We make linear axes and sell them through dealers to builders of clean-room handling machines.
They now ask for a sealed, servo-driven linear slide with a flat carriage, for level use.

1. Volume: 400 a year, built to order. Works cost, motor included: at most €1,200.
2. Stroke 500 mm at 500 mm/s, payload 30 kg. The payload's centre may lie 150 mm off the carriage's middle, along or across the travel.
3. Thrust: 340 N continuous, 1,020 N peak. Return to a position within 0.02 mm.
4. Motor: the 200 W, 230 V servo that dealers stock. It gives 0.637 N m at 3,000 rpm and is 99 mm long, with a 60 mm square flange, 50 mm pilot, four holes on a 70 mm circle and a 14 mm keyed shaft, 30 mm long.
5. Machine bay: 800 mm between end frames, which are open for tubes and tools. Width at most 145 mm without leads; load face at most 90 mm above the table.
6. Table: two rows of six M6 screws from below, 88 mm apart at 100 mm pitch, with 5 mm dowels in the first and last gaps of one row. At one end the table stops 15 mm past the screws; beyond it, 75 mm is free below.
7. Load plates: four M5 on 64 x 92 mm, with two 5 mm dowels midway along the 64 mm sides.
8. Air: ISO 14644-1 class 5 with suction running, through a G1/8 port for 8 mm tube.
9. Life 8,000 km. Regular greasing without removing covers.
10. 24 V signals for home and both travel limits. A full-speed, full-load run into either end with the drive off must do no damage.
11. Mass at most 10 kg.
12. We mill, turn, weld, cut sheet and assemble. Suppliers cast, mould, extrude, grind and coat.

# The design

The payload sets the guide, the bay sets the layout, and the clean room sets nearly everything on top. I start with the drive, because motor, speed and thrust are all given.

**Getting the drive into 800 mm**

A toothed belt pulling the carriage is the cheap answer for 500 mm/s. On a 20-tooth, 5 mm pitch pulley, 340 N needs 340 × 0.0159 = 5.4 N m. The motor gives 0.637 N m, so I would need a reducer of about 8.5:1, and belt stretch would work against the 0.02 mm return. A ball screw with a 10 mm lead fits the motor directly: 3,000 rpm gives 500 mm/s, and 2π × 0.637 × 0.85 / 0.010 = 340 N. A 5 mm lead halves the speed and a 20 mm lead halves the thrust.

I take a 16 mm screw. Its longest free length, from the fixed bearings to the nut, is about 600 mm. Counted as merely supported at both ends, with a 13 mm core, it whirls at about 4,400 rpm, and 80% of that is still 3,500. A 12 mm screw with a 9.5 mm core would whirl near 3,200 rpm, too close to the 3,000 rpm it runs at. The cost aim picks a rolled C7 screw over a ground one. Its lead error is about 0.05 mm in 300 mm, but the brief asks for return, not absolute position.

In line with the screw, the motor needs 99 mm, plus its 30 mm shaft, 20 mm of screw end and 14 mm for the locknut. The slide would then be about 890 mm long. Beside the 107 mm body, a 60 mm motor makes 167 mm, over the 145 mm allowed. That leaves the free room under the drive end. The motor goes there, parallel to the screw and 75 mm below it, and reaches 67 mm under the base. Two 20-tooth pulleys and a 250 mm HTD 5M belt, 9 mm wide, link them 1:1.

At peak torque the belt pulls 1.91 / 0.0159 = 120 N. With 70 N set in each span, the slack side keeps 10 N. The motor plate slides in slots on the drive block. It is pressed down with 130 N and tightened, so no idler is needed.

**Carrying 30 kg off centre**

Two 12 mm profile rails, 48 mm apart, run below the screw, one on each side. The nut's body lies just above the level of the guide blocks, and the load face comes out at 80 mm. Each rail has two long blocks, 48 mm apart. Their middle lies 14 mm toward the far end from the carriage's middle, so the worst lever along the travel is 164 mm. One block then carries 294 × 0.164 / 0.048 / 2 + 294 / 4 = 576 N. With C = 4.3 kN, 50 km × (4,300 / 576)³ gives about 20,000 km before shock. The blocks are self-lubricating.

A back-to-back pair of 7001 bearings in the drive block takes thrust both ways. The far block holds a 6000 bearing with 1 mm of float each way. If the screw runs 30 K warmer than the base, it grows 668 × 11.5e-6 × 30 = 0.23 mm relative to it.

**A slot that stays shut**

Bellows would have to fold 500 mm of travel into what body and carriage leave: 750 − 500 − 170 = 80 mm for both ends together. They would also pump air at every stroke. I use a magnetic stainless strip, 75 × 0.1 mm, held down by magnets in the side covers. Two rollers lift it 10.5 mm over the carriage and two hold it down, so a hump travels along. Laid out as plain arcs, it bends to a radius of 36 mm, which gives 200,000 × 0.1 / (2 × 36) = 278 MPa, below the yield point of hard-rolled strip, though its fatigue life needs a test. The strip runs between two load pads whose inner faces are 80 mm apart, and the pads carry the 92 mm hole rows.

The belt has to pass through the base, so a foam collar, squeezed by a quarter, closes the notch round the belt housing. The suction port sits in the far end plate. So does an M20 port in line with the nut's grease nipple, which a grease gun reaches at the far end of the stroke.

**Making 400 a year**

Base, side covers, sensor rails and the carriage blank are 6063 extrusions. The base alone uses 300 m a year, which carries a die, and aluminium keeps the mass down. Rail seats are milled afterwards. Blocks, end plates, motor plate, belt cover and carriage cover are milled from 6061 plate: no moulds to pay off, which serves the cost aim. Strip clamps, flag and nut plates are laser-cut 304. Pulleys are turned 6061, spacers and the bearings' pressure plate turned C45, rollers turned acetal. Screw, rails, bearings, belt, sensors and motor are bought.

**Running into the ends**

A flag on the carriage trips slot sensors at −4 and 501.5 mm; a third gives home. The bumpers stand at −12 and 510 mm. Payload, carriage and turning parts hold about 6.5 J at full speed. The drive stops that in 6.5 / 1,020 = 6.4 mm. Of the 8 mm available that leaves 1.6 mm, or 3 ms for the drive to react.

With the drive off, a pair of polyurethane bumpers should take it in about 5 mm at 3.5 kN; both figures are estimates. At the drive end the carriage cover has 7 mm left before it meets the strip clamp. The far block reaches forward under the nut on a toe with two more screws, so its worst M5 sees 2.2 kN. The drive block has only two M5, 10 mm from its tipping edge: 3,500 × 29 / 10 / 2 = 5.1 kN each. That joint works harder than the far block's: its preload has to be checked against this before release, and larger screws fitted if it falls short.

**Leads, assembly and service**

No lead moves. Motor, encoder and sensor leads leave on the sensor side, and the base has its own earth screw on the other.

Rails, guide blocks and carriage go on first, then the drive block with its bearings, then the screw. The far block follows. The carriage is run up to it, and the nut's screws are tightened past the block, so that the bearing centres the nut. Motor and plate rise from below. The belt slides on sideways, because the screw pulley has no flange and the motor pulley's outer flange is loose. Side covers, strip, carriage cover and end plates close the slide. To change the belt I take off the end cover, the belt cover and that flange, and slacken the plate, whose screws lie behind the end cover.

**Against the brief**

- Volume: met by the processes chosen. Cost: not costed yet, to be done against €1,200 before release; the rolled screw, extrusions and mould-free parts serve it.
- Stroke and speed: met, 500 mm and 500 mm/s.
- Payload: met at steady speed, 576 N on the worst block against a static rating of 6.2 kN. At peak thrust, 150 mm across adds up to 1,020 × 0.15 / 0.048 / 2 = 1.6 kN sideways; the payload's height adds more, and the buyer must still give it.
- Thrust: 340 N continuous, with 40 N in the belt, and 1,020 N peak aren't shown: both need all of an assumed 85% efficiency. The drag has to be measured; if losses exceed 15%, the buyer must be asked for a larger motor or less thrust. At the 1,020 N peak each drive block screw sees 1.5 kN; belt life at that peak is to be tested.
- Return within 0.02 mm: to be tested at steady temperature, and missed while the screw warms: with the nut 600 mm from the fixed bearings, 30 K shifts the carriage 600 × 11.5e-6 × 30 = 0.21 mm, which the motor's encoder can't see. Before release the buyer must say whether 0.02 mm has to hold from cold; if so, the drive has to read a linear encoder at the carriage, whose cost, room and moving lead are still to be worked out. The model has no linear encoder yet.
- Motor, table, load-plate and suction interfaces: met, drawn to the brief's sizes. The pulley also needs a shoulder and an M4 end thread on the motor's shaft, which dealers must confirm.
- Bay: met, 788 of 800 mm long with the suction fitting, about 128 of 145 mm wide over sensors and earth terminal, load face at 80 of 90 mm, 67 of 75 mm below the table face.
- Class 5 air: to be tested. The hump's shape depends on the 10 N set in the strip at assembly.
- Life: at steady speed the guides calculate well past 8,000 km, but starts and stops have to be worked in for the buyer's duty cycle; screw, belt and strip are to be tested.
- Greasing with covers on: met, by removing one plug.
- Signals: met; whether the drive stops ahead of the bumpers is to be tested.
- Run into the ends: to be tested, with the payload at its full offset. The guide blocks have to be worked out first: each may see 3,500 × 30 / 52 × 0.15 / 0.048 / 2 = 3.2 kN sideways. The drive end has about 2 mm in hand, and the two M5 above.
- Mass: met on an estimate of 8 to 9 kg against 10, to be weighed.

The motor has no brake. That suits level use, for which alone the slide may be sold: upright, the payload would run down with the power off, and a braked motor, some 30 mm longer, would meet the table 8 mm behind this one.

design.py (build123d, millimetres) builds the pieces and their assembly, and ends with product, the parts list, where each made piece names the folder of its shop programs. Its other words: bodies: what moves as one, the first standing still; joins: how the copies of a body hold; joints: a tree, each at 0 in the pose drawn; flexible: thin and springy; stops: copies that meet at the end of a range; couples: gears, screws, belts and cables; cables: drawn only; order: each copy with the way it comes from, and how far; show: about six seconds of the product at work; stands: false if it is held, hung or bolted down; mounted: what a wall, door or bench holds; bends: pressed aside as the other moves; carries: the load of its use; yearly: how many are made in a year; spec: the ratings, loads, sizes and flows of such a product; drives: what moves each axis; tools: tool points with their payload; unit: two parts of one bought reducer or screw. Part 1 of 2:

FILE: design.py
"""Strip-sealed cleanroom ball-screw slide: 500 mm stroke, 200 W servo folded under the drive end.

x runs from the drive end to the far end, -y is the sensor side, heights (_H) count from the base's underside.
Outlines are lists of corners, (u, v) or (u, v, radius).
"""
import math

from build123d import *


# ---------------------------------------------------------------- shop standards
PITCH = {3: 0.5, 4: 0.7, 5: 0.8, 6: 1}  # ISO metric coarse
CLEAR = {3: 3.4, 4: 4.5, 5: 5.5}  # ISO 273 medium
SINK = {3: 6.72, 4: 8.96}  # ISO 10642 heads
DRILL_POINT, LEAD_IN, DIE_R = 140, 0.5, 0.4
TIGHT_D = 3.98  # undersize reamer: a 4 m6 pin is pressed in

# ---------------------------------------------------------------- the axis
STROKE, LEAD = 500, 10  # the screw's lead
NEAR_OVERRUN, FAR_OVERRUN = 12, 10  # from the stroke's ends to the bumpers
HOME_X = 133
BODY_L, END_T = 750, 9
BODY_X0, BODY_X1, LENGTH = END_T, END_T + BODY_L, BODY_L + 2 * END_T
BODY_H, BODY_Y, BODY_R = 62, 53.5, 4.5
DROP = 67  # the belt housing hangs so far under the base
SCREW_H, MOTOR_H = 38, -37  # 75 mm pulley centres

# ---------------------------------------------------------------- base
BASE_Y, WALL_Y, STEP_H, TOE_H = 51, 50, 13, 3
WALL_H, WALL_T, KERB_Y, KERB_H, FLOOR_H = 31, 5, 38.5, 24, 5  # inside of the extrusion
SEAT_H, SHOULDER_H, SHOULDER_W = 9, 10.5, 3  # rail seats
PORT_D, PORT_GAP, PORT_TAP = 3.3, 2, 15  # screw ports for M4
BASE_PORT = (42.5, 20)
SIDE_SCREW_H, SIDE_SCREW_PITCH = 27, 200
SIDE_SCREW_X = [LENGTH / 2 + (k - 1.5) * SIDE_SCREW_PITCH for k in range(4)]
MOUNT_Y, MOUNT_PITCH, MOUNT_TAP = 44, 100, 12  # M6 to the machine table
MOUNT_HOLES = [(LENGTH / 2 + k * MOUNT_PITCH, s * MOUNT_Y) for s in (-1, 1) for k in range(-2, 4)]
MOUNT_DOWELS = [(LENGTH / 2 + k * MOUNT_PITCH, -MOUNT_Y) for k in (-1.5, 2.5)]
EARTH_X, EARTH_H, EARTH_TAP = 76, 8, 8  # M4 earth stud on the back side, clear of the mounting face and masked from the anodising
LUG_D, LUG_T, LUG_L, LUG_BARREL = 8, 0.8, 14, 3.4  # ring terminal M4
LOCATOR_D, LOCATOR_DEPTH = 5, 10  # H7 for the customer's ISO 8734 dowels

# ---------------------------------------------------------------- guide: size 12 miniature rails with long, self-lubricating blocks
RAIL_W, RAIL_T, RAIL_PITCH, RAIL_END, RAIL_SCREWS = 12, 8, 25, 5, 26
RAIL_X, RAIL_Y = 83, 24
RAIL_L = (RAIL_SCREWS - 1) * RAIL_PITCH + 2 * RAIL_END
RAIL_BORE_D, RAIL_BORE_DEPTH, RACE_H, RACE_R = 6, 4.5, 5.5, 1.2
RAIL_HOLES = [(RAIL_X + RAIL_END + k * RAIL_PITCH, s * RAIL_Y) for s in (-1, 1) for k in range(RAIL_SCREWS)]
SHOULDER_Y = RAIL_Y - RAIL_W / 2
GUIDE_L, GUIDE_STEEL_L, GUIDE_W, GUIDE_T, GUIDE_LIFT, GUIDE_PLAY = 44, 31.6, 27, 13, 3, 0.04
GUIDE_TAPS, GUIDE_TAP = [(a * 10, b * 10) for a in (-1, 1) for b in (-1, 1)], 3.5
GUIDE_X = (-10, 38)
GUIDES = [(x, b * RAIL_Y) for b in (-1, 1) for x in GUIDE_X]
GUIDE_HOLES = [(x + u, y + v) for x, y in GUIDES for u, v in GUIDE_TAPS]
GUIDE_H = SEAT_H + GUIDE_T

# ---------------------------------------------------------------- side covers, strip and clamps
SKIRT_H = 23
COVER_T, LIP_Y, LIP_T = 2.5, 47, 2
SLOT_Y, FLANGE_H, BOSS_Y, BOSS_H = 30, 57, 46, 53.5
COVER_PORT = (BODY_Y - BODY_R, BODY_H - BODY_R)
STRIP_W, STRIP_T, LEDGE_H, LEDGE_Y = 75, 0.1, 61.5, 38.2
MAGNET_W, MAGNET_T, MAGNET_Y, MAGNET_H, MAGNET_PLAY = 5, 1.5, 34, 61.1, 0.1  # sunk, so that the strip lies on the ledge
CLAMP_L, CLAMP_T, CLAMP_CORNER, CLAMP_SCREW_Y, CORNER_SCREW_Y = 20, 4, 2, 23, 43
STRIP_SLOT_L, STRIP_SLOT_W = 10, 6
TAB_L, TAB_W, TAB_R, TAB_HOLE, TAB_RELIEF = 14, 30, 0.3, 4, 1  # a spring balance draws the strip taut by this tab, which is then folded down
CLAMP_SEAT_L = CLAMP_L - 1  # leaves the tab its room
CLAMP_X = [BODY_X0 + CLAMP_L / 2, BODY_X1 - CLAMP_L / 2]
ARCH_Y = 15  # the screw's pulley and the belt come out under the seat's arch
CLAMP_SEAT_H, GAP = 52, 0.3  # the seat's underside, and the room beside pieces that don't locate

# ---------------------------------------------------------------- end plates
END_TOE = (2, 5)
END_STEP_R = 2  # cutter radius under the side cover's step
END_SCREWS = [(s * y, h) for y, h in (BASE_PORT, COVER_PORT) for s in (-1, 1)]
END_BORE_D, END_BORE_DEPTH, FAR_BORE_DEPTH, FAR_NOTCH_R = 7.4, 4.2, 5.5, 5
SUCTION, G18_D, G18_PITCH = (30, 38), 9.728, 0.907  # G1/8 to ISO 228
FITTING_L, FITTING_D, FITTING_THREAD, TUBE_D = 20, 14, 6, 8
PLUG_D, PLUG_PITCH, PLUG_THREAD, PLUG_HEAD_D, PLUG_HEAD_T, PLUG_KEY = 20, 1.5, 8, 24, 3, 8  # M20 x 1.5 port for a grease gun

# ---------------------------------------------------------------- bearing blocks
DRIVE_X, DRIVE_T, FAR_X, FAR_T = 62, 20, 728, 28
FAR_TOE_L, FAR_TOE_H = 14, 17  # the far block's foot reaches forward under the nut
FAR_FOOT_H, POST_Y, POST_H, CROWN_H, CROWN_Y, FAR_BLOCK_R = 24, 24.5, 47, 54, 6.6, 6.5  # suction and grease gun pass beside its post
DRIVER_WAY_D = 6  # a straight driver reaches the nut's lower screws through the post, and the upper ones beside its crown
BLOCK_Y, BLOCK_H, BLOCK_CORNER, RELIEF_H = 37, 56, 2, 11
BLOCK_SCREW_Y, BLOCK_TAP, BLOCK_BORE_D, BLOCK_BORE_DEPTH = 23, 12, 10.5, 3  # M5 from below; low heads leave them 6 mm of the base to clamp
BLOCK_DOWEL_Y, DOWEL_D, DOWEL_L, DOWEL_IN, DOWEL_DEPTH = 32, 4, 12, 6, 8
DOWEL_SLOT_L = 5  # each block is placed by its dowel on the sensor side, and squared by the other, which stands in a slot across the base
POST_X = (FAR_TOE_L + FAR_T) / 2
TOE_SCREWS = [(FAR_TOE_L / 2, s * BLOCK_SCREW_Y) for s in (-1, 1)]
BLOCK_X = [DRIVE_X + DRIVE_T / 2, FAR_X + POST_X]
BLOCK_SCREWS = [(x, s * BLOCK_SCREW_Y) for x in BLOCK_X for s in (-1, 1)] + [(FAR_X + x, y) for x, y in TOE_SCREWS]
BLOCK_DOWELS = [(x, s * BLOCK_DOWEL_Y) for x in BLOCK_X for s in (-1, 1)]
DOWEL_HOLES, DOWEL_SLOTS = BLOCK_DOWELS[::2], BLOCK_DOWELS[1::2]
FIXED_BEARING, FAR_BEARING, BEARING_W = (12, 17.1, 17.7, 28), (10, 15.1, 15.7, 26), 8  # ring diameters of 7001 and 6000
SEAL_D, SEAL_W = 22, 3  # seals G 16 x 22 x 3, one each side of the fixed bearings
PRESSURE_D, PRESSURE_T, SPIGOT_IN, SPIGOT_PLAY, PRESSURE_PCD, PRESSURE_TAP = 44, 4.5, 1, 0.1, 36, 8
PRESSURE_BORE, PRESSURE_LIP = 17, 1.4  # the lip is the outer seal's shoulder, and shields it from the belt's dust
PRESSURE_GAP = 0.9  # the plate stands off the block, so that it bears on the outer rings of even the narrowest matched pair (ISO 492)
SPIGOT_L = SPIGOT_IN + PRESSURE_GAP
PRESSURE_X = DRIVE_X - PRESSURE_GAP - PRESSURE_T
FIXED_X = DRIVE_X + SPIGOT_IN
FIXED_DEPTH = SPIGOT_IN + 2 * BEARING_W
FAR_FLOAT = 1  # room each way for the far bearing
FAR_DEPTH = BEARING_W + 2 * FAR_FLOAT
FAR_BEARING_X = FAR_X + FAR_T - FAR_FLOAT - BEARING_W
BUMPER_D, BUMPER_L, BUMPER_SEAT_D = 12, 16, 12.2  # polyurethane cord of 90 Shore A, +-0.2, glued in
BUMPER_SEAT_L, BULGE_D = 3, 15  # only the root is held, so that the rest can swell
DRIVE_BUMPERS, FAR_BUMPERS = ([(s * y, SCREW_H) for s in (-1, 1)] for y in (23.5, 17))

# ---------------------------------------------------------------- ball screw 16 x 10
SCREW_D, SCREW_X0, SCREW_X1, PULLEY_SEAT_D, FAR_COLLAR_D = 16, 25, 758, 10, 13
LOCK_THREAD_L, LOCKNUT_AF, LOCKNUT_D, LOCKNUT_T, SPACER_D, SPACER_L = 11, 19, 22, 8, 16, 7  # M12 x 1
SPACER_BORE = 12.1  # one spacer each side of the fixed bearings; a seal runs on each
CLIP_GROOVE_D, CLIP_T, CLIP_D = 9.6, 1, 13.2  # DIN 471 10 x 1
NUT_D, NUT_L, NUT_FLANGE_D, NUT_FLANGE_T, NUT_FLATS, NUT_PCD, NUT_TAP = 28, 50, 48, 10, 40, 38, 12  # DIN 69051 flanged nut
NIPPLE_THREAD, NIPPLE_AF, NIPPLE_H, NIPPLE_AXIS, NIPPLE_L = 5, 9, 14, 10, 14  # DIN 71412 C M6, its head toward the far end
GREASE_PORT = (-NUT_FLANGE_D / 2 - NIPPLE_AXIS, SCREW_H)

# ---------------------------------------------------------------- carriage
PAD_L, PAD_Y0, PAD_Y1, PAD_H, PAD_PITCH, PAD_TAP = 80, 40, 52, 80, 32, 12
PAD_R = 1.5  # follows the cutter in the cover's notch
PAD_Y = (PAD_Y0 + PAD_Y1) / 2
PAD_TAPS = [(a * PAD_PITCH, b * PAD_Y) for a in (-1, 1) for b in (-1, 1)]
PAD_DOWELS = [(0, b * PAD_Y) for b in (-1, 1)]
WING_H, CHANNEL_H, NECK_Y, NECK_H, KEEL_H = 63, 71, 20, 57, 19
FOOT_Y, FOOT_H, PASSAGE_D, ACCESS_D = 37.5, 25.5, 18, 6.2
GUIDE_SCREW_H, GUIDE_SEAT_R = 25, 1.6  # the screws' heads lie below the nut
NOSE_X, HIP_Y, HIP_H = 32, 30, 45  # the near face and the hips that meet the drive block's bumpers
KEEL_Y = {-1: RAIL_Y - GUIDE_W / 2, 1: RAIL_Y - GUIDE_W / 2 - GAP}  # only the sensor side's blocks lie against the keel
NUT_BORE = NUT_D + GAP  # the nut centres itself on the screw before its flange is tightened
NUT_FACE, NUT_DEPTH = 76, NUT_L - NUT_FLANGE_T + 0.5  # the nut's screws end short of the guide blocks' seats
ARM_X, ARM_CORNER, ARM_R, ARM_PLAY = 82, 2, 3.5, 0.1  # arms that carry the rollers and the cover
HOOD_L, HOOD_H, HOOD_EDGE, HOOD_SCREW_X, HOOD_SCREW_H, HOOD_GAP = 170, 79, 1.5, 63, 69.5, 0.2
HOOD_T, HOOD_R = 2, 3.5
HOOD_SCREW_RELIEF = 3  # the arms' threads start so far in, which gives the cover's screws 5 mm to stretch over
ARM_Y, ARM_H = PAD_Y1 - HOOD_T - ARM_PLAY, HOOD_H - HOOD_T
ROLLER_D, ROLLER_L, ROLLER_HUB_D, ROLLER_BORE, ROLLER_BORE_DEPTH, PIN_D, PIN_L = 10, 79, 7, 4.1, 10.5, 4, 20
HUMP_H, HUMP_X, LIFT_X, PRESS_X = 72, 83, 45.5, 77.5  # the strip leaves the ledges at HUMP_X and is 0.5 over them at the hold-down rollers
HUMP_R = ((HUMP_X - LIFT_X) ** 2 + (HUMP_H - LEDGE_H) ** 2) / (4 * (HUMP_H - LEDGE_H))
PRESS_H = round(LEDGE_H + HUMP_R - math.sqrt((HUMP_R - STRIP_T - ROLLER_D / 2) ** 2 - (HUMP_X - PRESS_X) ** 2), 1)
LIFT_ROLLERS = [(s * LIFT_X, HUMP_H - ROLLER_D / 2) for s in (-1, 1)]
PRESS_ROLLERS = [(s * PRESS_X, PRESS_H) for s in (-1, 1)]
ROLLERS = LIFT_ROLLERS + PRESS_ROLLERS
DRIVE_STOP_X = HOME_X - NEAR_OVERRUN - NOSE_X
FAR_STOP_X = HOME_X + STROKE + FAR_OVERRUN + NUT_FACE + NUT_FLANGE_T
DRIVE_BUMPER_DEPTH, FAR_BUMPER_DEPTH = BUMPER_L - (DRIVE_STOP_X - DRIVE_X - DRIVE_T), BUMPER_L - (FAR_X + FAR_TOE_L - FAR_STOP_X)

# ---------------------------------------------------------------- motor and belt stage
MOTOR_W, STATOR_W, MOTOR_L, MOTOR_FLANGE_T, MOTOR_CAP_X, MOTOR_GROOVE_R, MOTOR_GROOVE_Y = 60, 59, 99, 7.5, 58, 5.5, 25.5
MOTOR_PCD, PILOT_D, PILOT_L, SHAFT_D, SHAFT_L = 70, 50, 3, 14, 30  # 60 mm servo flange
COLLAR_D, COLLAR_L, SHAFT_TAP = 17, 4, 15  # the shaft's shoulder and the M4 thread in its end
ROTOR_D, ROTOR_X0, ROTOR_X1, AIR_GAP = 28, 12, 48, 0.4
OUTLET_X0, OUTLET_X1, OUTLET_Y, OUTLET_W, OUTLET_CORNER = 72, 91, 42, 26, 2.5
CAP_PAD_X, CAP_PAD_T, CAP_PAD_W = 60, 1, 32
LEAD_D, POWER_X, GLAND_Y, POWER_Y, ENCODER_X, ENCODER_Y = 6.5, 41, 34, 46, 84, 73
CORE_D, CORE_Y = 1.8, 54
HOUSING_Y, PLATE_T, BELT_COVER_L, BELT_COVER_EDGE = 35, 12, 40, 2
PLATE_X = DRIVE_X - PLATE_T
PLATE_H, FORK_R, FORK_H, PILOT_DEPTH, PLATE_BORE = 55, 23, 13, 3.2, 38
PLATE_SCREWS, TENSION_TRAVEL = [(s * 29, h) for s in (-1, 1) for h in (28, 48)], 3  # slots that tension the belt
BELT_COVER_SCREWS = [(s * 26, -DROP / 2) for s in (-1, 1)]
BELT_COVER_H, BELT_COVER_T, BELT_COVER_R, BELT_BOSS, BELT_COVER_TAP = 6, 3, 6.5, 5, 6.2
BELT_COVER_X, BELT_COVER_LEAD = PLATE_X - BELT_COVER_L, 1.5  # the lead-in on its upper edges
NOTCH_X, NOTCH_Y, NOTCH_RELIEF_D = DRIVE_X + GAP, HOUSING_Y + GAP, 6  # the belt's way through the base
NOTCH_RELIEFS = [(NOTCH_X - 2, s * (NOTCH_Y - 2)) for s in (-1, 1)]
GASKET_T, GASKET_ROOM, GASKET_SQUEEZE = 3, 2.3, 0.8  # a foam collar in a rebate closes the notch all round the belt housing
REBATE_X0, REBATE_X1, REBATE_Y = BELT_COVER_X - GASKET_ROOM, DRIVE_X + GASKET_ROOM, HOUSING_Y + GASKET_ROOM
REBATE_R, END_REBATE_R = 3.2, 1.6
TEETH, BELT_PITCH, BELT_W, BELT_BACK, BELT_TOOTH, BELT_TOOTH_W = 20, 5, 9, 1.7, 2.05, 2.9  # HTD 250-5M-9
PITCH_R = TEETH * BELT_PITCH / (2 * math.pi)
TIP_R, GROOVE_DEPTH, GROOVE_R, GROOVE_FLARE = PITCH_R - 0.57, 2.2, 1.6, 0.4  # HTD 5M grooves
TEETH_X, TEETH_W, RIM_D, RIM_T, SET_SCREW_Z = 35, 11, 36, 1.5, 16.5
SCREW_PULLEY = dict(bore=PULLEY_SEAT_D, hub=24, key=3, keyway=6.4, length=20.5, rim=0)  # DIN 6885 keyway
MOTOR_PULLEY = dict(bore=SHAFT_D, hub=28, key=5, keyway=9.3, length=DRIVE_X - COLLAR_L - TEETH_X, rim=RIM_T)  # DIN 6885 keyway
FLANGE_L, FLANGE_BOSS_D, FLANGE_BORE, FLANGE_DEPTH = 8.5, 20, 14.05, 3.5  # the motor pulley's outer flange, piloted on the shaft's end
SCREW_KEY_X, SCREW_KEY_L, SCREW_KEY_FLOOR = 36, 18, 3.2
MOTOR_KEY_X, MOTOR_KEY_L, MOTOR_KEY_FLOOR = 46, 20, 4

# ---------------------------------------------------------------- sensors and flag
TRACK_L, TRACK_W, TRACK_T, TRACK_H, TRACK_MOUTH, TRACK_X = 100, 10, 6, 43.5, 3.6, [140, 633]
TRACK_WALL, TRACK_SLOT, TRACK_SCREW_X = 1.5, 5.8, [-44, 44]  # screwed from inside the side cover
TRACK_SCREWS = [x + u for x in TRACK_X for u in TRACK_SCREW_X]
SENSOR_X = [121.5, 147.5, 642]  # near limit, home, far limit
SENSOR_T, SENSOR_W, SENSOR_H0, SENSOR_H1, SENSOR_SLOT, SENSOR_SLOT_DEPTH = 6.5, 13.6, 20, 59, 5, 9
SENSOR_LEAD_D, SENSOR_LEAD_L = 3, 12
EAR_L, EAR_W, EAR_T, EAR_PITCH = 25.4, 7, 4, 19
SENSOR_Y = BODY_Y + TRACK_T
BEAM_Y = SENSOR_Y + SENSOR_W / 2
NUT_PLATE_L, NUT_PLATE_W, NUT_PLATE_T, NUT_PLATE_R = 25, 5.5, 2.5, 1
FLAG_L, FLAG_T, FLAG_R, FLAG_W, FLAG_H0, FLAG_H1, FLAG_STEP_H, FLAG_TIP_H = 70, 1.5, 1.5, 15, 67.5, 79.5, 65, 55
FLAG_SCREW_X, FLAG_SCREW_H, FLAG_TAP = 25, 73, 8.5


# ---------------------------------------------------------------- outlines
def both_sides(half):
    """A closed outline from its half on the +u side."""
    return half + [(-c[0], *c[1:]) for c in reversed(half)]


def diagonal(circle, u=0, v=0):
    """Four holes on the diagonals of a bolt circle."""
    step = circle / 2 * math.cos(math.radians(45))
    return [(u + a * step, v + b * step) for a, b in ((1, 1), (-1, 1), (-1, -1), (1, -1))]


def cut_corners(u, v, corner):
    """A rectangle of half sizes u and v with its corners cut."""
    return both_sides([(u - corner, -v), (u, corner - v), (u, v - corner), (u - corner, v)])


PRESSURE_HOLES, NUT_HOLES, MOTOR_HOLES = diagonal(PRESSURE_PCD), diagonal(NUT_PCD), diagonal(MOTOR_PCD)
BASE_SECTION = both_sides([
    (WALL_Y, 0), (BASE_Y, TOE_H), (BASE_Y, STEP_H, DIE_R), (WALL_Y, STEP_H), (WALL_Y, WALL_H, DIE_R), (WALL_Y - WALL_T, WALL_H, DIE_R),
    (WALL_Y - WALL_T, KERB_H, 1), (KERB_Y, KERB_H, 1), (KERB_Y, SEAT_H), (SHOULDER_Y, SEAT_H), (SHOULDER_Y, SHOULDER_H),
    (SHOULDER_Y - SHOULDER_W, SHOULDER_H, DIE_R), (SHOULDER_Y - SHOULDER_W, FLOOR_H, 2)])
GROOVE_Y0, GROOVE_Y1 = (MAGNET_Y + s * (MAGNET_W / 2 + MAGNET_PLAY) for s in (-1, 1))
COVER_SECTION = [
    (WALL_Y, SKIRT_H, DIE_R), (BODY_Y, SKIRT_H, DIE_R), (BODY_Y, BODY_H, BODY_R), (LEDGE_Y, BODY_H), (LEDGE_Y, LEDGE_H),
    (GROOVE_Y1, LEDGE_H), (GROOVE_Y1, MAGNET_H - MAGNET_T), (GROOVE_Y0, MAGNET_H - MAGNET_T), (GROOVE_Y0, LEDGE_H),
    (SLOT_Y, LEDGE_H, DIE_R), (SLOT_Y, FLANGE_H, DIE_R), (BOSS_Y, FLANGE_H), (BOSS_Y, BOSS_H, DIE_R), (BODY_Y - COVER_T, BOSS_H, DIE_R),
    (BODY_Y - COVER_T, WALL_H + LIP_T, DIE_R), (LIP_Y, WALL_H + LIP_T, DIE_R), (LIP_Y, WALL_H, DIE_R), (WALL_Y, WALL_H)]
END_OUTLINE = both_sides([(WALL_Y - END_TOE[0], 0), (WALL_Y, END_TOE[1]), (WALL_Y, SKIRT_H, END_STEP_R), (BODY_Y, SKIRT_H), (BODY_Y, BODY_H, BODY_R)])
FAR_NOTCH_Y, FAR_NOTCH_H = COVER_PORT[0] - FAR_NOTCH_R, COVER_PORT[1] - FAR_NOTCH_R
FAR_NOTCHES = [[(s * FAR_NOTCH_Y, BODY_H + 5), (s * FAR_NOTCH_Y, FAR_NOTCH_H, FAR_NOTCH_R), (s * (BODY_Y + 5), FAR_NOTCH_H), (s * (BODY_Y + 5), BODY_H + 5)] for s in (-1, 1)]
BLOCK_OUTLINE = both_sides([(BLOCK_Y, SEAT_H), (BLOCK_Y, BLOCK_H - BLOCK_CORNER), (BLOCK_Y - BLOCK_CORNER, BLOCK_H)])
FAR_OUTLINE = both_sides([
    (BLOCK_Y, SEAT_H), (BLOCK_Y, FAR_FOOT_H), (POST_Y, FAR_FOOT_H, FAR_BLOCK_R), (POST_Y, POST_H - BLOCK_CORNER), (POST_Y - BLOCK_CORNER, POST_H),
    (CROWN_Y + CROWN_H - POST_H, POST_H, FAR_BLOCK_R), (CROWN_Y, CROWN_H)])
DRIVER_WAYS = [(y, SCREW_H + h) for y, h in NUT_HOLES if h < 0]
REBATE = [(REBATE_X0, -REBATE_Y), (REBATE_X1, -REBATE_Y, REBATE_R), (REBATE_X1, REBATE_Y, REBATE_R), (REBATE_X0, REBATE_Y)]
END_REBATE = both_sides([(REBATE_Y, -GASKET_T), (REBATE_Y, GASKET_T, END_REBATE_R)])
GASKET_X0, GASKET_X1, GASKET_Y = BELT_COVER_X + GASKET_SQUEEZE, DRIVE_X - GASKET_SQUEEZE, HOUSING_Y - GASKET_SQUEEZE
GASKET_WINDOW = [(GASKET_X0, -GASKET_Y, BELT_COVER_EDGE), (GASKET_X1, -GASKET_Y), (GASKET_X1, GASKET_Y), (GASKET_X0, GASKET_Y, BELT_COVER_EDGE)]
RELIEF_Y = SHOULDER_Y + GAP
SEAT_Y0, SEAT_Y1 = SLOT_Y - GAP, BOSS_Y - GAP
SEAT_SECTION = both_sides([(ARCH_Y, FLANGE_H), (ARCH_Y, CLAMP_SEAT_H), (SEAT_Y1, CLAMP_SEAT_H), (SEAT_Y1, FLANGE_H), (SEAT_Y0, FLANGE_H), (SEAT_Y0, LEDGE_H)])
CLAMP_OUTLINE = cut_corners(CLAMP_L / 2, STRIP_W / 2, CLAMP_CORNER)
CARRIAGE_SECTION = both_sides([
    (NECK_Y, KEEL_H), (NECK_Y, GUIDE_H), (FOOT_Y, GUIDE_H), (FOOT_Y, FOOT_H, DIE_R), (HIP_Y, FOOT_H, DIE_R), (HIP_Y, HIP_H, 4),
    (NECK_Y, HIP_H, 2), (NECK_Y, NECK_H), (NECK_Y + WING_H - NECK_H, WING_H), (PAD_Y1, WING_H), (PAD_Y1, PAD_H), (PAD_Y0, PAD_H), (PAD_Y0, CHANNEL_H, 1)])
GUIDE_SEAT_X = GUIDE_X[1] + GUIDE_L / 2 + 1
HOOD_NOTCH_X, HOOD_NOTCH_Y, HOOD_NOTCH_R = PAD_L / 2 + HOOD_GAP, PAD_Y0 - HOOD_GAP, PAD_R + HOOD_GAP
PLATE_OUTLINE = both_sides([(HOUSING_Y, -DROP), (HOUSING_Y, PLATE_H, 2), (FORK_R, PLATE_H, 2), (FORK_R, FORK_H, FORK_R - 1)])
BELT_COVER_OUTLINE = both_sides([(HOUSING_Y, -DROP), (HOUSING_Y, BELT_COVER_H - BELT_COVER_LEAD), (HOUSING_Y - BELT_COVER_LEAD, BELT_COVER_H)])
POCKET_Y, BELT_BOSS_Y, BELT_BOSS_H = HOUSING_Y - BELT_COVER_T, BELT_COVER_SCREWS[1][0] - BELT_BOSS, BELT_COVER_SCREWS[1][1]
BELT_POCKET = both_sides([
    (POCKET_Y, BELT_COVER_T - DROP, BELT_COVER_R), (POCKET_Y, BELT_BOSS_H - BELT_BOSS, BELT_COVER_R), (BELT_BOSS_Y, BELT_BOSS_H - BELT_BOSS, 4),
    (BELT_BOSS_Y, BELT_BOSS_H + BELT_BOSS, 4), (POCKET_Y, BELT_BOSS_H + BELT_BOSS, BELT_COVER_R), (POCKET_Y, BELT_COVER_H + 15)])
TRACK_SECTION = both_sides([
    (TRACK_W / 2, 0, DIE_R), (TRACK_W / 2, TRACK_T, DIE_R), (TRACK_MOUTH / 2, TRACK_T, DIE_R), (TRACK_MOUTH / 2, TRACK_T - TRACK_WALL, DIE_R),
    (TRACK_SLOT / 2, TRACK_T - TRACK_WALL), (TRACK_SLOT / 2, TRACK_WALL)])
GROOVE_MOUTH = [(TIP_R + 1, GROOVE_R + GROOVE_FLARE + 1), (TIP_R - GROOVE_FLARE, GROOVE_R)]


def outline(corners):
    """A face from a list of corners, rounded where a corner gives a radius."""
    with BuildSketch() as sketch:
        Polygon(*[c[:2] for c in corners], align=None)
        for u, v, radius in (c for c in corners if len(c) == 3):
            fillet(sketch.vertices().sort_by_distance((u, v, 0))[0], radius)
    return sketch.sketch


def ported(corners, ports):
    """An extruded section with open screw ports, each (u, v, the angle that it opens to)."""
    face = outline(corners)
    with BuildSketch() as sketch:
        add(face)
        for u, v, angle in ports:
            with Locations(Location((u, v), angle)):
                Circle(PORT_D / 2, mode=Mode.SUBTRACT)
                Rectangle(5, PORT_GAP, align=(Align.MIN, Align.CENTER), mode=Mode.SUBTRACT)
    return sketch.sketch


def base_section():
    return ported(BASE_SECTION, [(s * BASE_PORT[0], BASE_PORT[1], 90) for s in (-1, 1)])


def cover_section(side):
    return ported([(side * c[0], *c[1:]) for c in COVER_SECTION], [(side * COVER_PORT[0], COVER_PORT[1], -90)])


# ---------------------------------------------------------------- features: holes run down the -z of their locations
UP, DOWN, TO_FAR, TO_DRIVE, TO_BACK, TO_FRONT = (0, 0, 0), (180, 0, 0), (0, 90, 0), (0, -90, 0), (-90, 0, 0), (90, 0, 0)
HANG, STAND = (Align.CENTER, Align.CENTER, Align.MAX), (Align.CENTER, Align.CENTER, Align.MIN)
X, Y, Z = (1, 0, 0), (0, 1, 0), (0, 0, 1)


def outward(side):
    return TO_BACK if side > 0 else TO_FRONT


def on(facing, points):
    return Locations(*[Location(point, facing) for point in points])


def bore(d, depth, chamfer=0):
    Cylinder(d / 2, depth, align=HANG, mode=Mode.SUBTRACT)
    if chamfer:
        Cone(d / 2, d / 2 + chamfer, chamfer, align=HANG, mode=Mode.SUBTRACT)


def point_length(d):
    return d / 2 / math.tan(math.radians(DRILL_POINT / 2))


def blind(d, depth):
    bore(d, depth)
    with Locations((0, 0, -depth)):
        Cone(0, d / 2, point_length(d), align=HANG, mode=Mode.SUBTRACT)


def core_depth(size, depth):
    return depth + 2 * PITCH[size]


def tapped(size, depth):
    bore(size, depth)
    blind(size - PITCH[size], core_depth(size, depth))


def countersunk(size, depth):
    bore(CLEAR[size], depth, (SINK[size] - CLEAR[size]) / 2)


def turned(corners, mode=Mode.ADD):
    """Revolves (radius, z) corners about z."""
    revolve(Plane.XZ * outline(corners), Axis.Z, mode=mode)


def hexagon(across_flats, z0, z1, mode=Mode.ADD):
    with BuildSketch(Plane.XY.offset(z0)) as sketch:
        RegularPolygon(across_flats / 2, 6, major_radius=False)
    extrude(sketch.sketch, z1 - z0, mode=mode)


# ---------------------------------------------------------------- frame
def make_base():
    """Origin: under the middle of the drive end's face."""
    with BuildPart() as base:
        extrude(Plane.YZ.offset(BODY_X0) * base_section(), BODY_L, dir=X)
        Box(NOTCH_X, 2 * NOTCH_Y, SHOULDER_H, align=(Align.MIN, Align.CENTER, Align.MIN), mode=Mode.SUBTRACT)  # belt notch
        with on(DOWN, [(x, y, 0) for x, y in NOTCH_RELIEFS]):
            bore(NOTCH_RELIEF_D, SHOULDER_H)
        extrude(outline(REBATE), GASKET_T, dir=Z, mode=Mode.SUBTRACT)
        with on(UP, [(x, y, SEAT_H) for x, y in RAIL_HOLES]):
            bore(3, SEAT_H)
        with on(DOWN, [(x, y, 0) for x, y in BLOCK_SCREWS]):
            bore(CLEAR[5], SEAT_H)
            bore(BLOCK_BORE_D, BLOCK_BORE_DEPTH)
        with on(DOWN, [(x, y, 0) for x, y in DOWEL_HOLES]):
            bore(DOWEL_D, SEAT_H, GAP)
        with BuildSketch():
            with Locations(*DOWEL_SLOTS):
                SlotOverall(DOWEL_SLOT_L, DOWEL_D, rotation=90)
        extrude(amount=SEAT_H, mode=Mode.SUBTRACT)
        chamfer(base.edges(Select.LAST).group_by(Axis.Z)[0], GAP)
        with on(DOWN, [(x, y, 0) for x, y in MOUNT_HOLES]):
            tapped(6, MOUNT_TAP)
        with on(DOWN, [(x, y, 0) for x, y in MOUNT_DOWELS]):
            blind(LOCATOR_D, LOCATOR_DEPTH)
        with on(TO_BACK, [(EARTH_X, BASE_Y, EARTH_H)]):
            tapped(4, EARTH_TAP)
        for side in (-1, 1):
            with on(outward(side), [(x, side * WALL_Y, SIDE_SCREW_H) for x in SIDE_SCREW_X]):
                bore(3, WALL_T)
        for facing, x in ((TO_DRIVE, BODY_X0), (TO_FAR, BODY_X1)):
            with on(facing, [(x, s * BASE_PORT[0], BASE_PORT[1]) for s in (-1, 1)]):
                bore(4, PORT_TAP)
    return base.part


def side_cover(side, track_screws):
    """Origin as the base's."""
    with BuildPart() as cover:
        extrude(Plane.YZ.offset(BODY_X0) * cover_section(side), BODY_L, dir=X)
        with on(outward(side), [(x, side * BODY_Y, SIDE_SCREW_H) for x in SIDE_SCREW_X]):
            countersunk(3, BODY_Y - WALL_Y)
        with on(UP, [(x, side * CORNER_SCREW_Y, BODY_H) for x in CLAMP_X]):
            countersunk(3, BODY_H - FLANGE_H)
        for facing, x in ((TO_DRIVE, BODY_X0), (TO_FAR, BODY_X1)):
            with on(facing, [(x, side * COVER_PORT[0], COVER_PORT[1])]):
                bore(4, PORT_TAP)
        for x in track_screws:
            with on(outward(side), [(x, side * BODY_Y, TRACK_H)]):
                bore(CLEAR[3], COVER_T)
    return cover.part


def make_back_cover():
    return side_cover(1, [])


def make_front_cover():
    return side_cover(-1, TRACK_SCREWS)


def make_end_cover():
    with BuildPart() as cover:
        extrude(Plane.YZ * outline(END_OUTLINE), END_T, dir=X)
        extrude(Plane.YZ.offset(REBATE_X0) * outline(END_REBATE), END_T, dir=X, mode=Mode.SUBTRACT)  # for the housing gasket
        with on(TO_DRIVE, [(0, y, h) for y, h in END_SCREWS]):
            bore(CLEAR[4], END_T)
            bore(END_BORE_D, END_BORE_DEPTH)
    return cover.part


def make_far_plate():
    with BuildPart() as plate:
        extrude(Plane.YZ * outline(END_OUTLINE), END_T, dir=X)
        for notch in FAR_NOTCHES:
            extrude(Plane.YZ.offset(END_T - FAR_BORE_DEPTH) * outline(notch), FAR_BORE_DEPTH, dir=X, mode=Mode.SUBTRACT)
        with on(TO_FAR, [(END_T, y, h) for y, h in END_SCREWS]):
            bore(CLEAR[4], END_T)
        with on(TO_FAR, [(END_T, y, h) for y, h in END_SCREWS[:2]]):
            bore(END_BORE_D, FAR_BORE_DEPTH)  # lower screws
        with on(TO_FAR, [(END_T, *SUCTION)]):
            bore(G18_D, END_T)
        with on(TO_FAR, [(END_T, *GREASE_PORT)]):
            bore(PLUG_D, END_T)  # in line with the nut's nipple, which is greased at the far end of the stroke
    return plate.part


def make_port_plug():
    with BuildPart() as plug:
        r, head = PLUG_D / 2, PLUG_HEAD_D / 2
        turned([(0, -PLUG_THREAD), (r - 1, -PLUG_THREAD), (r, 1 - PLUG_THREAD), (r, 0), (head, 0), (head, PLUG_HEAD_T, 1), (0, PLUG_HEAD_T)])
        hexagon(PLUG_KEY, -PLUG_THREAD / 2, PLUG_HEAD_T, Mode.SUBTRACT)
    return plug.part


def bearing_block(corners, thickness, holes_x):
    """The body that both bearing blocks share: it straddles the rail shoulders, dowelled and screwed from below."""
    extrude(Plane.YZ * outline(corners), thickness, dir=X)
    Box(thickness, 2 * RELIEF_Y, RELIEF_H, align=(Align.MIN, Align.CENTER, Align.MIN), mode=Mode.SUBTRACT)
    with on(DOWN, [(holes_x, s * BLOCK_SCREW_Y, SEAT_H) for s in (-1, 1)]):
        tapped(5, BLOCK_TAP)
    with on(DOWN, [(holes_x, s * BLOCK_DOWEL_Y, SEAT_H) for s in (-1, 1)]):
        blind(TIGHT_D, DOWEL_DEPTH)
        bore(TIGHT_D, DOWEL_DEPTH, GAP)


def make_drive_block():
    with BuildPart() as block:
        bearing_block(BLOCK_OUTLINE, DRIVE_T, DRIVE_T / 2)
        with on(TO_DRIVE, [(0, 0, SCREW_H)]):
            bore(FIXED_BEARING[3], FIXED_DEPTH, LEAD_IN)  # H7 for the 7001 pair
        with on(TO_DRIVE, [(0, y, SCREW_H + h) for y, h in PRESSURE_HOLES]):
            tapped(4, PRESSURE_TAP)
        with on(TO_DRIVE, [(0, y, h) for y, h in PLATE_SCREWS]):
            bore(5, DRIVE_T)
        with on(TO_FAR, [(DRIVE_T, 0, SCREW_H)]):
            bore(SEAL_D, DRIVE_T, LEAD_IN)
        with on(TO_FAR, [(DRIVE_T, y, h) for y, h in DRIVE_BUMPERS]):
            bore(BULGE_D, DRIVE_BUMPER_DEPTH - BUMPER_SEAT_L, GAP)
            bore(BUMPER_SEAT_D, DRIVE_BUMPER_DEPTH)
    return block.part


def make_far_block():
    with BuildPart() as block:
        bearing_block(FAR_OUTLINE, FAR_T, POST_X)
        with Locations((0, 0, FAR_TOE_H)):
            Box(FAR_TOE_L, 2 * BLOCK_Y, CROWN_H, align=(Align.MIN, Align.CENTER, Align.MIN), mode=Mode.SUBTRACT)
        with on(DOWN, [(x, y, SEAT_H) for x, y in TOE_SCREWS]):
            bore(5, FAR_TOE_H - SEAT_H)
        with on(TO_FAR, [(FAR_T, 0, SCREW_H)]):
            bore(FAR_BEARING[3], FAR_DEPTH, LEAD_IN)  # H7: the 6000 bearing floats here as the screw warms
            bore(PASSAGE_D, FAR_T)
        with on(TO_FAR, [(FAR_T, y, h) for y, h in DRIVER_WAYS]):
            bore(DRIVER_WAY_D, FAR_T)
        with on(TO_DRIVE, [(FAR_TOE_L, y, h) for y, h in FAR_BUMPERS]):
            bore(BUMPER_SEAT_D, FAR_BUMPER_DEPTH, GAP)
    return block.part


def pressure_plate_profile():
    inner, outer, spigot, top = PRESSURE_BORE / 2, PRESSURE_D / 2, (FIXED_BEARING[3] - SPIGOT_PLAY) / 2, PRESSURE_T + SPIGOT_L
    return [(inner, 0), (outer - LEAD_IN, 0), (outer, LEAD_IN), (outer, PRESSURE_T), (spigot, PRESSURE_T), (spigot, top - GAP), (spigot - GAP, top),
            (SEAL_D / 2 + GAP, top), (SEAL_D / 2, top - GAP), (SEAL_D / 2, PRESSURE_LIP), (inner, PRESSURE_LIP)]


def make_pressure_plate():
    with BuildPart() as plate:
        turned(pressure_plate_profile())
        with on(DOWN, [(u, v, 0) for u, v in PRESSURE_HOLES]):
            bore(CLEAR[4], PRESSURE_T)
    return plate.part


def make_bumper():
    with BuildPart() as bumper:
        Cylinder(BUMPER_D / 2, BUMPER_L, align=STAND)
    return bumper.part


def make_clamp_seat():
    with BuildPart() as seat:
        extrude(Plane.YZ * outline(SEAT_SECTION), CLAMP_SEAT_L / 2, dir=X, both=True)
        with on(UP, [(0, s * CLAMP_SCREW_Y, LEDGE_H) for s in (-1, 1)]):
            bore(4, LEDGE_H - CLAMP_SEAT_H)
        with on(UP, [(0, s * CORNER_SCREW_Y, FLANGE_H) for s in (-1, 1)]):
            bore(3, FLANGE_H - CLAMP_SEAT_H)
    return seat.part


def make_strip_clamp():
    with BuildPart() as clamp:
        extrude(outline(CLAMP_OUTLINE), CLAMP_T, dir=Z)
        with on(UP, [(0, s * CLAMP_SCREW_Y, CLAMP_T) for s in (-1, 1)]):
            countersunk(4, CLAMP_T)
    return clamp.part


def make_sealing_strip():
    """Flat spring strip. The carriage's rollers bend it into a hump, which travels with them. Origin: under the carriage's middle."""
    run, rise = HUMP_X - LIFT_X, HUMP_H - LEDGE_H
    fold = CLAMP_X[1] + CLAMP_SEAT_L / 2 + TAB_R - HOME_X
    root, top, tip = fold - TAB_R - TAB_RELIEF, LEDGE_H + STRIP_T, LEDGE_H - TAB_L
    with BuildPart() as strip:
        with BuildSketch(Plane.XZ):
            with BuildLine():
                for side, end in ((-1, BODY_X0 - HOME_X), (1, BODY_X1 - HOME_X)):
                    for lift in (0, STRIP_T):
                        share = (HUMP_R - lift) / (2 * HUMP_R)
                        middle = (side * (HUMP_X - run * share), LEDGE_H + HUMP_R + (rise - 2 * HUMP_R) * share)
                        Line((end, LEDGE_H + lift), (side * HUMP_X, LEDGE_H + lift))
                        TangentArc((side * HUMP_X, LEDGE_H + lift), middle, tangent=(-side, 0))
                        TangentArc((side * LIFT_X, HUMP_H + lift), middle, tangent=(side, 0))
                    Line((end, LEDGE_H), (end, LEDGE_H + STRIP_T))
                for lift in (0, STRIP_T):
                    Line((-LIFT_X, HUMP_H + lift), (LIFT_X, HUMP_H + lift))
            make_face()
        extrude(amount=STRIP_W / 2, both=True)
        with BuildSketch():
            with Locations(*[(x - HOME_X, s * CLAMP_SCREW_Y) for x in CLAMP_X for s in (-1, 1)]):
                SlotOverall(STRIP_SLOT_L, STRIP_SLOT_W)
            with Locations((root, 0)):
                Rectangle(TAB_L, TAB_W + 2 * TAB_RELIEF, align=(Align.MIN, Align.CENTER))
        extrude(amount=BODY_H, mode=Mode.SUBTRACT)
        tab = [(root, LEDGE_H), (fold, LEDGE_H, TAB_R), (fold, tip), (fold + STRIP_T, tip), (fold + STRIP_T, top, TAB_R + STRIP_T), (root, top)]
        extrude(Plane.XZ * outline(tab), TAB_W / 2, dir=Y, both=True)
        with on(TO_FAR, [(fold + STRIP_T, 0, tip + 1.5 * TAB_HOLE)]):
            bore(TAB_HOLE, STRIP_T)
    return strip.part


def make_magnet_strip():
    with BuildPart() as strip:
        Box(BODY_L - 2, MAGNET_W, MAGNET_T, align=HANG)
    return strip.part


def make_suction_fitting():
    with BuildPart() as fitting:
        r = FITTING_D / 2
        turned([(3, -FITTING_THREAD), (G18_D / 2, -FITTING_THREAD), (G18_D / 2, 0), (r - 0.2, 0), (r - 0.2, FITTING_L - 4), (r - 2, FITTING_L - 4), (r - 2, FITTING_L - 2),
                (r, FITTING_L - 2), (r, FITTING_L), (TUBE_D / 2, FITTING_L), (TUBE_D / 2, 3), (3, 3)])
        hexagon(FITTING_D, 0, 7)
        turned([(0, 0), (3, 0), (3, 3), (TUBE_D / 2, 3), (TUBE_D / 2, 7), (0, 7)], Mode.SUBTRACT)
    return fitting.part


# ---------------------------------------------------------------- guide, screw and bearings
def rail_section(play):
    with BuildSketch() as sketch:
        Rectangle(RAIL_W + 2 * play, RAIL_T + play, align=(Align.CENTER, Align.MIN))
        with Locations((-RAIL_W / 2, RACE_H), (RAIL_W / 2, RACE_H)):
            Circle(RACE_R - play, mode=Mode.SUBTRACT)
    return sketch.sketch


def make_guide_rail():
    with BuildPart() as rail:
        extrude(Plane.YZ * rail_section(0), RAIL_L, dir=X)
        with on(UP, [(RAIL_END + k * RAIL_PITCH, 0, RAIL_T) for k in range(RAIL_SCREWS)]):
            bore(3.5, RAIL_T)
            bore(RAIL_BORE_D, RAIL_BORE_DEPTH)
    return rail.part


def make_guide_block():
    with BuildPart() as block:
        with Locations((0, 0, GUIDE_LIFT)):
            Box(GUIDE_STEEL_L, GUIDE_W, GUIDE_T - GUIDE_LIFT, align=STAND)
            Box(GUIDE_L, GUIDE_W - 1, GUIDE_T - GUIDE_LIFT - 0.5, align=STAND)  # ball returns and wipers
        extrude(Plane.YZ * rail_section(GUIDE_PLAY), GUIDE_L / 2, dir=X, both=True, mode=Mode.SUBTRACT)
        with on(UP, [(u, v, GUIDE_T) for u, v in GUIDE_TAPS]):
            tapped(3, GUIDE_TAP)
    return block.part


def key_slot(x, floor, width, length):
    with BuildSketch(Plane.XY.offset(floor)) as sketch:
        with Locations((x, 0)):
            SlotOverall(length, width)
    return sketch.sketch


def make_ball_screw():
    """Rolled screw with machined ends. Origin: on its axis at the drive end's face."""
    seat, journal, far, outer = PULLEY_SEAT_D / 2, FIXED_BEARING[0] / 2, FAR_BEARING[0] / 2, SCREW_D / 2
    step_x, collar_x, clip_x = TEETH_X + TEETH_W, FIXED_X + 2 * BEARING_W + SPACER_L, FAR_BEARING_X + BEARING_W
    with BuildPart() as screw:
        revolve(outline([
            (SCREW_X0, 0), (SCREW_X0, seat - LEAD_IN), (SCREW_X0 + LEAD_IN, seat), (step_x, seat), (step_x, journal - GAP), (step_x + GAP, journal),
            (collar_x, journal), (collar_x, outer - GAP), (collar_x + GAP, outer), (FAR_BEARING_X - 3, outer), (FAR_BEARING_X - 1.5, FAR_COLLAR_D / 2),
            (FAR_BEARING_X, FAR_COLLAR_D / 2), (FAR_BEARING_X, far), (clip_x, far), (clip_x, CLIP_GROOVE_D / 2), (clip_x + CLIP_T + 0.1, CLIP_GROOVE_D / 2),
            (clip_x + CLIP_T + 0.1, far), (SCREW_X1 - LEAD_IN, far), (SCREW_X1, far - LEAD_IN), (SCREW_X1, 0)]), Axis.X)
        extrude(key_slot(SCREW_KEY_X, SCREW_KEY_FLOOR, SCREW_PULLEY["key"], SCREW_KEY_L), seat, mode=Mode.SUBTRACT)
    return screw.part


def make_ball_nut():
    """Origin: the flange's seating face; the body points to -x."""
    body = NUT_L - NUT_FLANGE_T
    with BuildPart() as nut:
        with BuildSketch(Plane.YZ):
            Circle(NUT_FLANGE_D / 2)
            Rectangle(NUT_FLANGE_D + 2, NUT_FLATS, mode=Mode.INTERSECT)
        extrude(amount=NUT_FLANGE_T)
        revolve(outline([(0, 0), (0, NUT_D / 2 - 0.01), (LEAD_IN - body, NUT_D / 2 - 0.01), (-body, NUT_D / 2 - LEAD_IN), (-body, 0)]), Axis.X)  # g6
        with on(TO_FAR, [(NUT_FLANGE_T, 0, 0)]):
            bore(SCREW_D + 0.1, NUT_L)
            bore(SCREW_D + 6, 1)  # wiper recess
        with on(TO_FAR, [(NUT_FLANGE_T, y, h) for y, h in NUT_HOLES]):
            bore(CLEAR[5], NUT_FLANGE_T)
        with on(TO_FRONT, [(NUT_FLANGE_T / 2, -NUT_FLANGE_D / 2, 0)]):
            bore(6, NIPPLE_THREAD + 2)
            bore(2, (NUT_FLANGE_D - SCREW_D) / 2 + 1)  # grease way
    return nut.part


def make_grease_nipple():
    with BuildPart() as nipple:
        Box(NIPPLE_AF, NIPPLE_AF, NIPPLE_H, align=STAND)
        Cylinder(3, NIPPLE_THREAD, align=HANG)
        head = [(0, 0), (0, 2.3), (NIPPLE_L - 4, 2.3), (NIPPLE_L - 2.5, 3.2), (NIPPLE_L, 2.2), (NIPPLE_L, 0)]
        revolve(Plane.XY.offset(NIPPLE_AXIS) * outline(head), Axis((0, 0, NIPPLE_AXIS), X))
        with on(DOWN, [(0, 0, -NIPPLE_THREAD)]):
            bore(3, NIPPLE_THREAD + NIPPLE_AXIS + 1.5)
        with on(TO_FAR, [(NIPPLE_L, 0, NIPPLE_AXIS)]):
            bore(2, NIPPLE_L)
    return nipple.part

def ring(inside, outside, width, edge=0):
    with BuildPart() as piece:
        Cylinder(outside / 2, width, align=STAND)
        if edge:
            chamfer(piece.edges().filter_by(GeomType.CIRCLE), edge)
        with Locations((0, 0, width)):
            bore(inside, width)
    return piece.part


def make_inner_ring(bearing):
    return ring(*bearing[:2], BEARING_W)


def make_outer_ring(bearing):
    return ring(*bearing[2:], BEARING_W, 0.3)


def make_spacer():
    return ring(SPACER_BORE, SPACER_D, SPACER_L, GAP)


def make_shaft_seal():
    with BuildPart() as seal:
        lip, outer = SCREW_D / 2, SEAL_D / 2
        turned([(outer - 1.2, 0), (outer, 0), (outer, SEAL_W), (lip + 0.6, SEAL_W), (lip, 1.4), (lip + 0.6, 1.2), (lip + 1.2, 2), (outer - 1.2, 2)])
    return seal.part


def make_locknut():
    with BuildPart() as nut:
        Cylinder(LOCKNUT_D / 2, LOCKNUT_T, align=STAND)
        Box(LOCKNUT_AF, LOCKNUT_AF, LOCKNUT_T, align=STAND, mode=Mode.INTERSECT)
        with Locations((0, 0, LOCKNUT_T)):
            bore(FIXED_BEARING[0], LOCKNUT_T)
        with on(TO_DRIVE, [(-LOCKNUT_AF / 2, 0, LOCKNUT_T / 2)]):
            bore(3, LOCKNUT_AF / 2)
    return nut.part


def make_circlip():
    with BuildPart() as clip:
        with BuildSketch():
            Circle(CLIP_D / 2)
            with Locations((6, -1.9), (6, 1.9)):
                Circle(1.4)
                Circle(0.6, mode=Mode.SUBTRACT)
            Circle(CLIP_GROOVE_D / 2, mode=Mode.SUBTRACT)
            Rectangle(CLIP_D, 1.2, align=(Align.MIN, Align.CENTER), mode=Mode.SUBTRACT)
        extrude(amount=CLIP_T)
    return clip.part


# ---------------------------------------------------------------- carriage
def make_carriage():
    """One extruded section: feet on the guide blocks, hips round the nut, a neck through the slot, wings under the strip and two load pads.
    Origin: under its middle, at the base's underside."""
    half, beyond = PAD_L / 2, ARM_X + 10
    with BuildPart() as carriage:
        extrude(Plane.YZ * outline(CARRIAGE_SECTION), ARM_X, dir=X, both=True)
        with Locations((-NOSE_X, 0, 0)):
            Box(ARM_X, 2 * PAD_Y1, WING_H, align=(Align.MAX, Align.CENTER, Align.MIN), mode=Mode.SUBTRACT)
        with Locations((NUT_FACE, 0, 0)):
            Box(ARM_X, 2 * PAD_Y1, WING_H, align=(Align.MIN, Align.CENTER, Align.MIN), mode=Mode.SUBTRACT)
        for s in (-1, 1):
            seat = [(-beyond, s * KEEL_Y[s]), (GUIDE_SEAT_X, s * KEEL_Y[s], GUIDE_SEAT_R), (GUIDE_SEAT_X, s * PAD_Y1), (-beyond, s * PAD_Y1)]
            extrude(outline(seat), GUIDE_H, dir=Z, mode=Mode.SUBTRACT)  # guide block seats
            window = [(s * half, -PAD_Y0, ARM_R), (s * beyond, -PAD_Y0), (s * beyond, PAD_Y0), (s * half, PAD_Y0, ARM_R)]
            extrude(Plane.XY.offset(NECK_H) * outline(window), PAD_H, dir=Z, mode=Mode.SUBTRACT)  # room for the rollers
        for a in (-1, 1):
            for b in (-1, 1):
                cheek = [(half, PAD_Y1), (half, ARM_Y), (ARM_X - ARM_CORNER, ARM_Y), (ARM_X, ARM_Y - ARM_CORNER), (ARM_X, PAD_Y1)]
                extrude(outline([(a * x, b * y) for x, y in cheek]), PAD_H, dir=Z, mode=Mode.SUBTRACT)  # room for the cover's skirt
        with BuildSketch(Plane.XY.offset(ARM_H)):
            Rectangle(2 * ARM_X, 2 * PAD_Y1)
            with Locations((0, -PAD_Y1), (0, PAD_Y1)):
                RectangleRounded(PAD_L, 2 * (PAD_Y1 - PAD_Y0), PAD_R, mode=Mode.SUBTRACT)
        extrude(amount=PAD_H - ARM_H, mode=Mode.SUBTRACT)  # only the pads stand through the cover
        with on(TO_FAR, [(NUT_FACE, 0, SCREW_H)]):
            bore(PASSAGE_D, NUT_FACE + NOSE_X)
            bore(NUT_BORE, NUT_DEPTH, LEAD_IN)
        with on(TO_FAR, [(NUT_FACE, y, SCREW_H + h) for y, h in NUT_HOLES]):
            tapped(5, NUT_TAP)
        with on(UP, [(x, y, CHANNEL_H) for x, y in GUIDE_HOLES]):
            bore(ACCESS_D, CHANNEL_H - GUIDE_SCREW_H)
            bore(CLEAR[3], CHANNEL_H)
        with on(UP, [(x, y, PAD_H) for x, y in PAD_TAPS]):
            tapped(5, PAD_TAP)
        with on(UP, [(x, y, PAD_H) for x, y in PAD_DOWELS]):
            blind(LOCATOR_D, LOCATOR_DEPTH)
        for s in (-1, 1):
            with on(outward(s), [(a * FLAG_SCREW_X, s * PAD_Y1, FLAG_SCREW_H) for a in (-1, 1)]):
                tapped(5, FLAG_TAP)  # the flag fits either side
            with on(outward(s), [(a * HOOD_SCREW_X, s * ARM_Y, HOOD_SCREW_H) for a in (-1, 1)]):
                bore(4, ARM_Y - PAD_Y0 + 1)
                blind(CLEAR[4], HOOD_SCREW_RELIEF)
            with on(outward(s), [(x, s * ARM_Y, h) for x, h in ROLLERS]):
                bore(PIN_D, ARM_Y - PAD_Y0 + 1, GAP)  # H7: the h8 pins slip in, and the cover's skirt keeps them
    return carriage.part


def make_carriage_cover():
    """Origin: the middle of its lower rim."""
    height = HOOD_H - WING_H
    with BuildPart() as cover:
        Box(HOOD_L, 2 * PAD_Y1, height, align=STAND)
        chamfer(cover.edges().group_by(Axis.Z)[-1], HOOD_EDGE)
        with BuildSketch():
            RectangleRounded(HOOD_L - 2 * HOOD_T, 2 * (PAD_Y1 - HOOD_T), HOOD_R)
        extrude(amount=height - HOOD_T, mode=Mode.SUBTRACT)
        with BuildSketch():
            with Locations((0, -PAD_Y1), (0, PAD_Y1)):
                RectangleRounded(2 * HOOD_NOTCH_X, 2 * (PAD_Y1 - HOOD_NOTCH_Y), HOOD_NOTCH_R)
        extrude(amount=height, mode=Mode.SUBTRACT)
        for s in (-1, 1):
            with on(outward(s), [(a * HOOD_SCREW_X, s * PAD_Y1, HOOD_SCREW_H - WING_H) for a in (-1, 1)]):
                bore(CLEAR[4], HOOD_T)
    return cover.part


def make_roller():
    """Origin: its middle. The hubs keep the barrel over the strip; their chamfers clear the round corners between the carriage's arms."""
    r, hub, barrel, end = ROLLER_D / 2, ROLLER_HUB_D / 2, STRIP_W / 2, ROLLER_L / 2
    with BuildPart() as roller:
        turned([(0, -end), (hub - LEAD_IN, -end), (hub, LEAD_IN - end), (hub, -barrel), (r - GAP, -barrel), (r, GAP - barrel),
                (r, barrel - GAP), (r - GAP, barrel), (hub, barrel), (hub, end - LEAD_IN), (hub - LEAD_IN, end), (0, end)])
        for facing, z in ((UP, end), (DOWN, -end)):
            with on(facing, [(0, 0, z)]):
                blind(ROLLER_BORE, ROLLER_BORE_DEPTH)
                bore(ROLLER_BORE, ROLLER_BORE_DEPTH, GAP)
    return roller.part


def make_flag():
    """Origin: on the pad's side face, at the base's underside."""
    leg, outer = PAD_Y1 - BEAM_Y, FLAG_R + FLAG_T
    with BuildPart() as flag:
        with BuildSketch(Plane.XZ):
            with Locations((0, FLAG_H0)):
                Rectangle(FLAG_L, FLAG_H1 - FLAG_H0, align=(Align.CENTER, Align.MIN))
            with Locations((-FLAG_SCREW_X, FLAG_SCREW_H), (FLAG_SCREW_X, FLAG_SCREW_H)):
                Circle(CLEAR[5] / 2, mode=Mode.SUBTRACT)
        extrude(amount=FLAG_T)
        blade = [(0, FLAG_H0), (-FLAG_T, FLAG_H0), (-FLAG_T, FLAG_STEP_H, FLAG_R), (leg - FLAG_T / 2, FLAG_STEP_H, outer), (leg - FLAG_T / 2, FLAG_TIP_H),
                 (leg + FLAG_T / 2, FLAG_TIP_H), (leg + FLAG_T / 2, FLAG_STEP_H - FLAG_T, FLAG_R), (0, FLAG_STEP_H - FLAG_T, outer)]
        extrude(Plane.YZ * outline(blade), FLAG_W / 2, dir=X, both=True)
    return flag.part


# ---------------------------------------------------------------- motor and belt stage
def make_motor_plate():
    """The fork's slots let the plate slide down the drive block to tension the belt."""
    with BuildPart() as plate:
        extrude(Plane.YZ * outline(PLATE_OUTLINE), PLATE_T, dir=X)
        chamfer(plate.faces().sort_by(Axis.X)[-1].edges(), LEAD_IN)  # no sharp corner stands in the gasket
        with BuildSketch(Plane.YZ):
            with Locations(*PLATE_SCREWS):
                SlotCenterToCenter(TENSION_TRAVEL, CLEAR[5], rotation=90)
        extrude(amount=PLATE_T, mode=Mode.SUBTRACT)
        with on(TO_FAR, [(PLATE_T, 0, MOTOR_H)]):
            bore(PILOT_D, PILOT_DEPTH, LEAD_IN)  # H7 for the servo's pilot
            bore(PLATE_BORE, PLATE_T)
        with on(TO_FAR, [(PLATE_T, y, MOTOR_H + h) for y, h in MOTOR_HOLES]):
            bore(5, PLATE_T)
        with on(TO_DRIVE, [(0, y, h) for y, h in BELT_COVER_SCREWS]):
            tapped(4, BELT_COVER_TAP)
    return plate.part


def make_belt_cover():
    with BuildPart() as cover:
        with Locations((0, 0, -DROP)):
            Box(BELT_COVER_L, 2 * HOUSING_Y, DROP + BELT_COVER_H, align=(Align.MIN, Align.CENTER, Align.MIN))
        chamfer(cover.faces().sort_by(Axis.X)[0].edges(), BELT_COVER_EDGE)
        extrude(Plane.YZ * outline(BELT_COVER_OUTLINE), BELT_COVER_L, dir=X, mode=Mode.INTERSECT)
        extrude(Plane.YZ.offset(BELT_COVER_T) * outline(BELT_POCKET), BELT_COVER_L, dir=X, mode=Mode.SUBTRACT)  # open toward the base
        with on(TO_DRIVE, [(0, y, h) for y, h in BELT_COVER_SCREWS]):
            bore(CLEAR[4], BELT_COVER_L)
    return cover.part
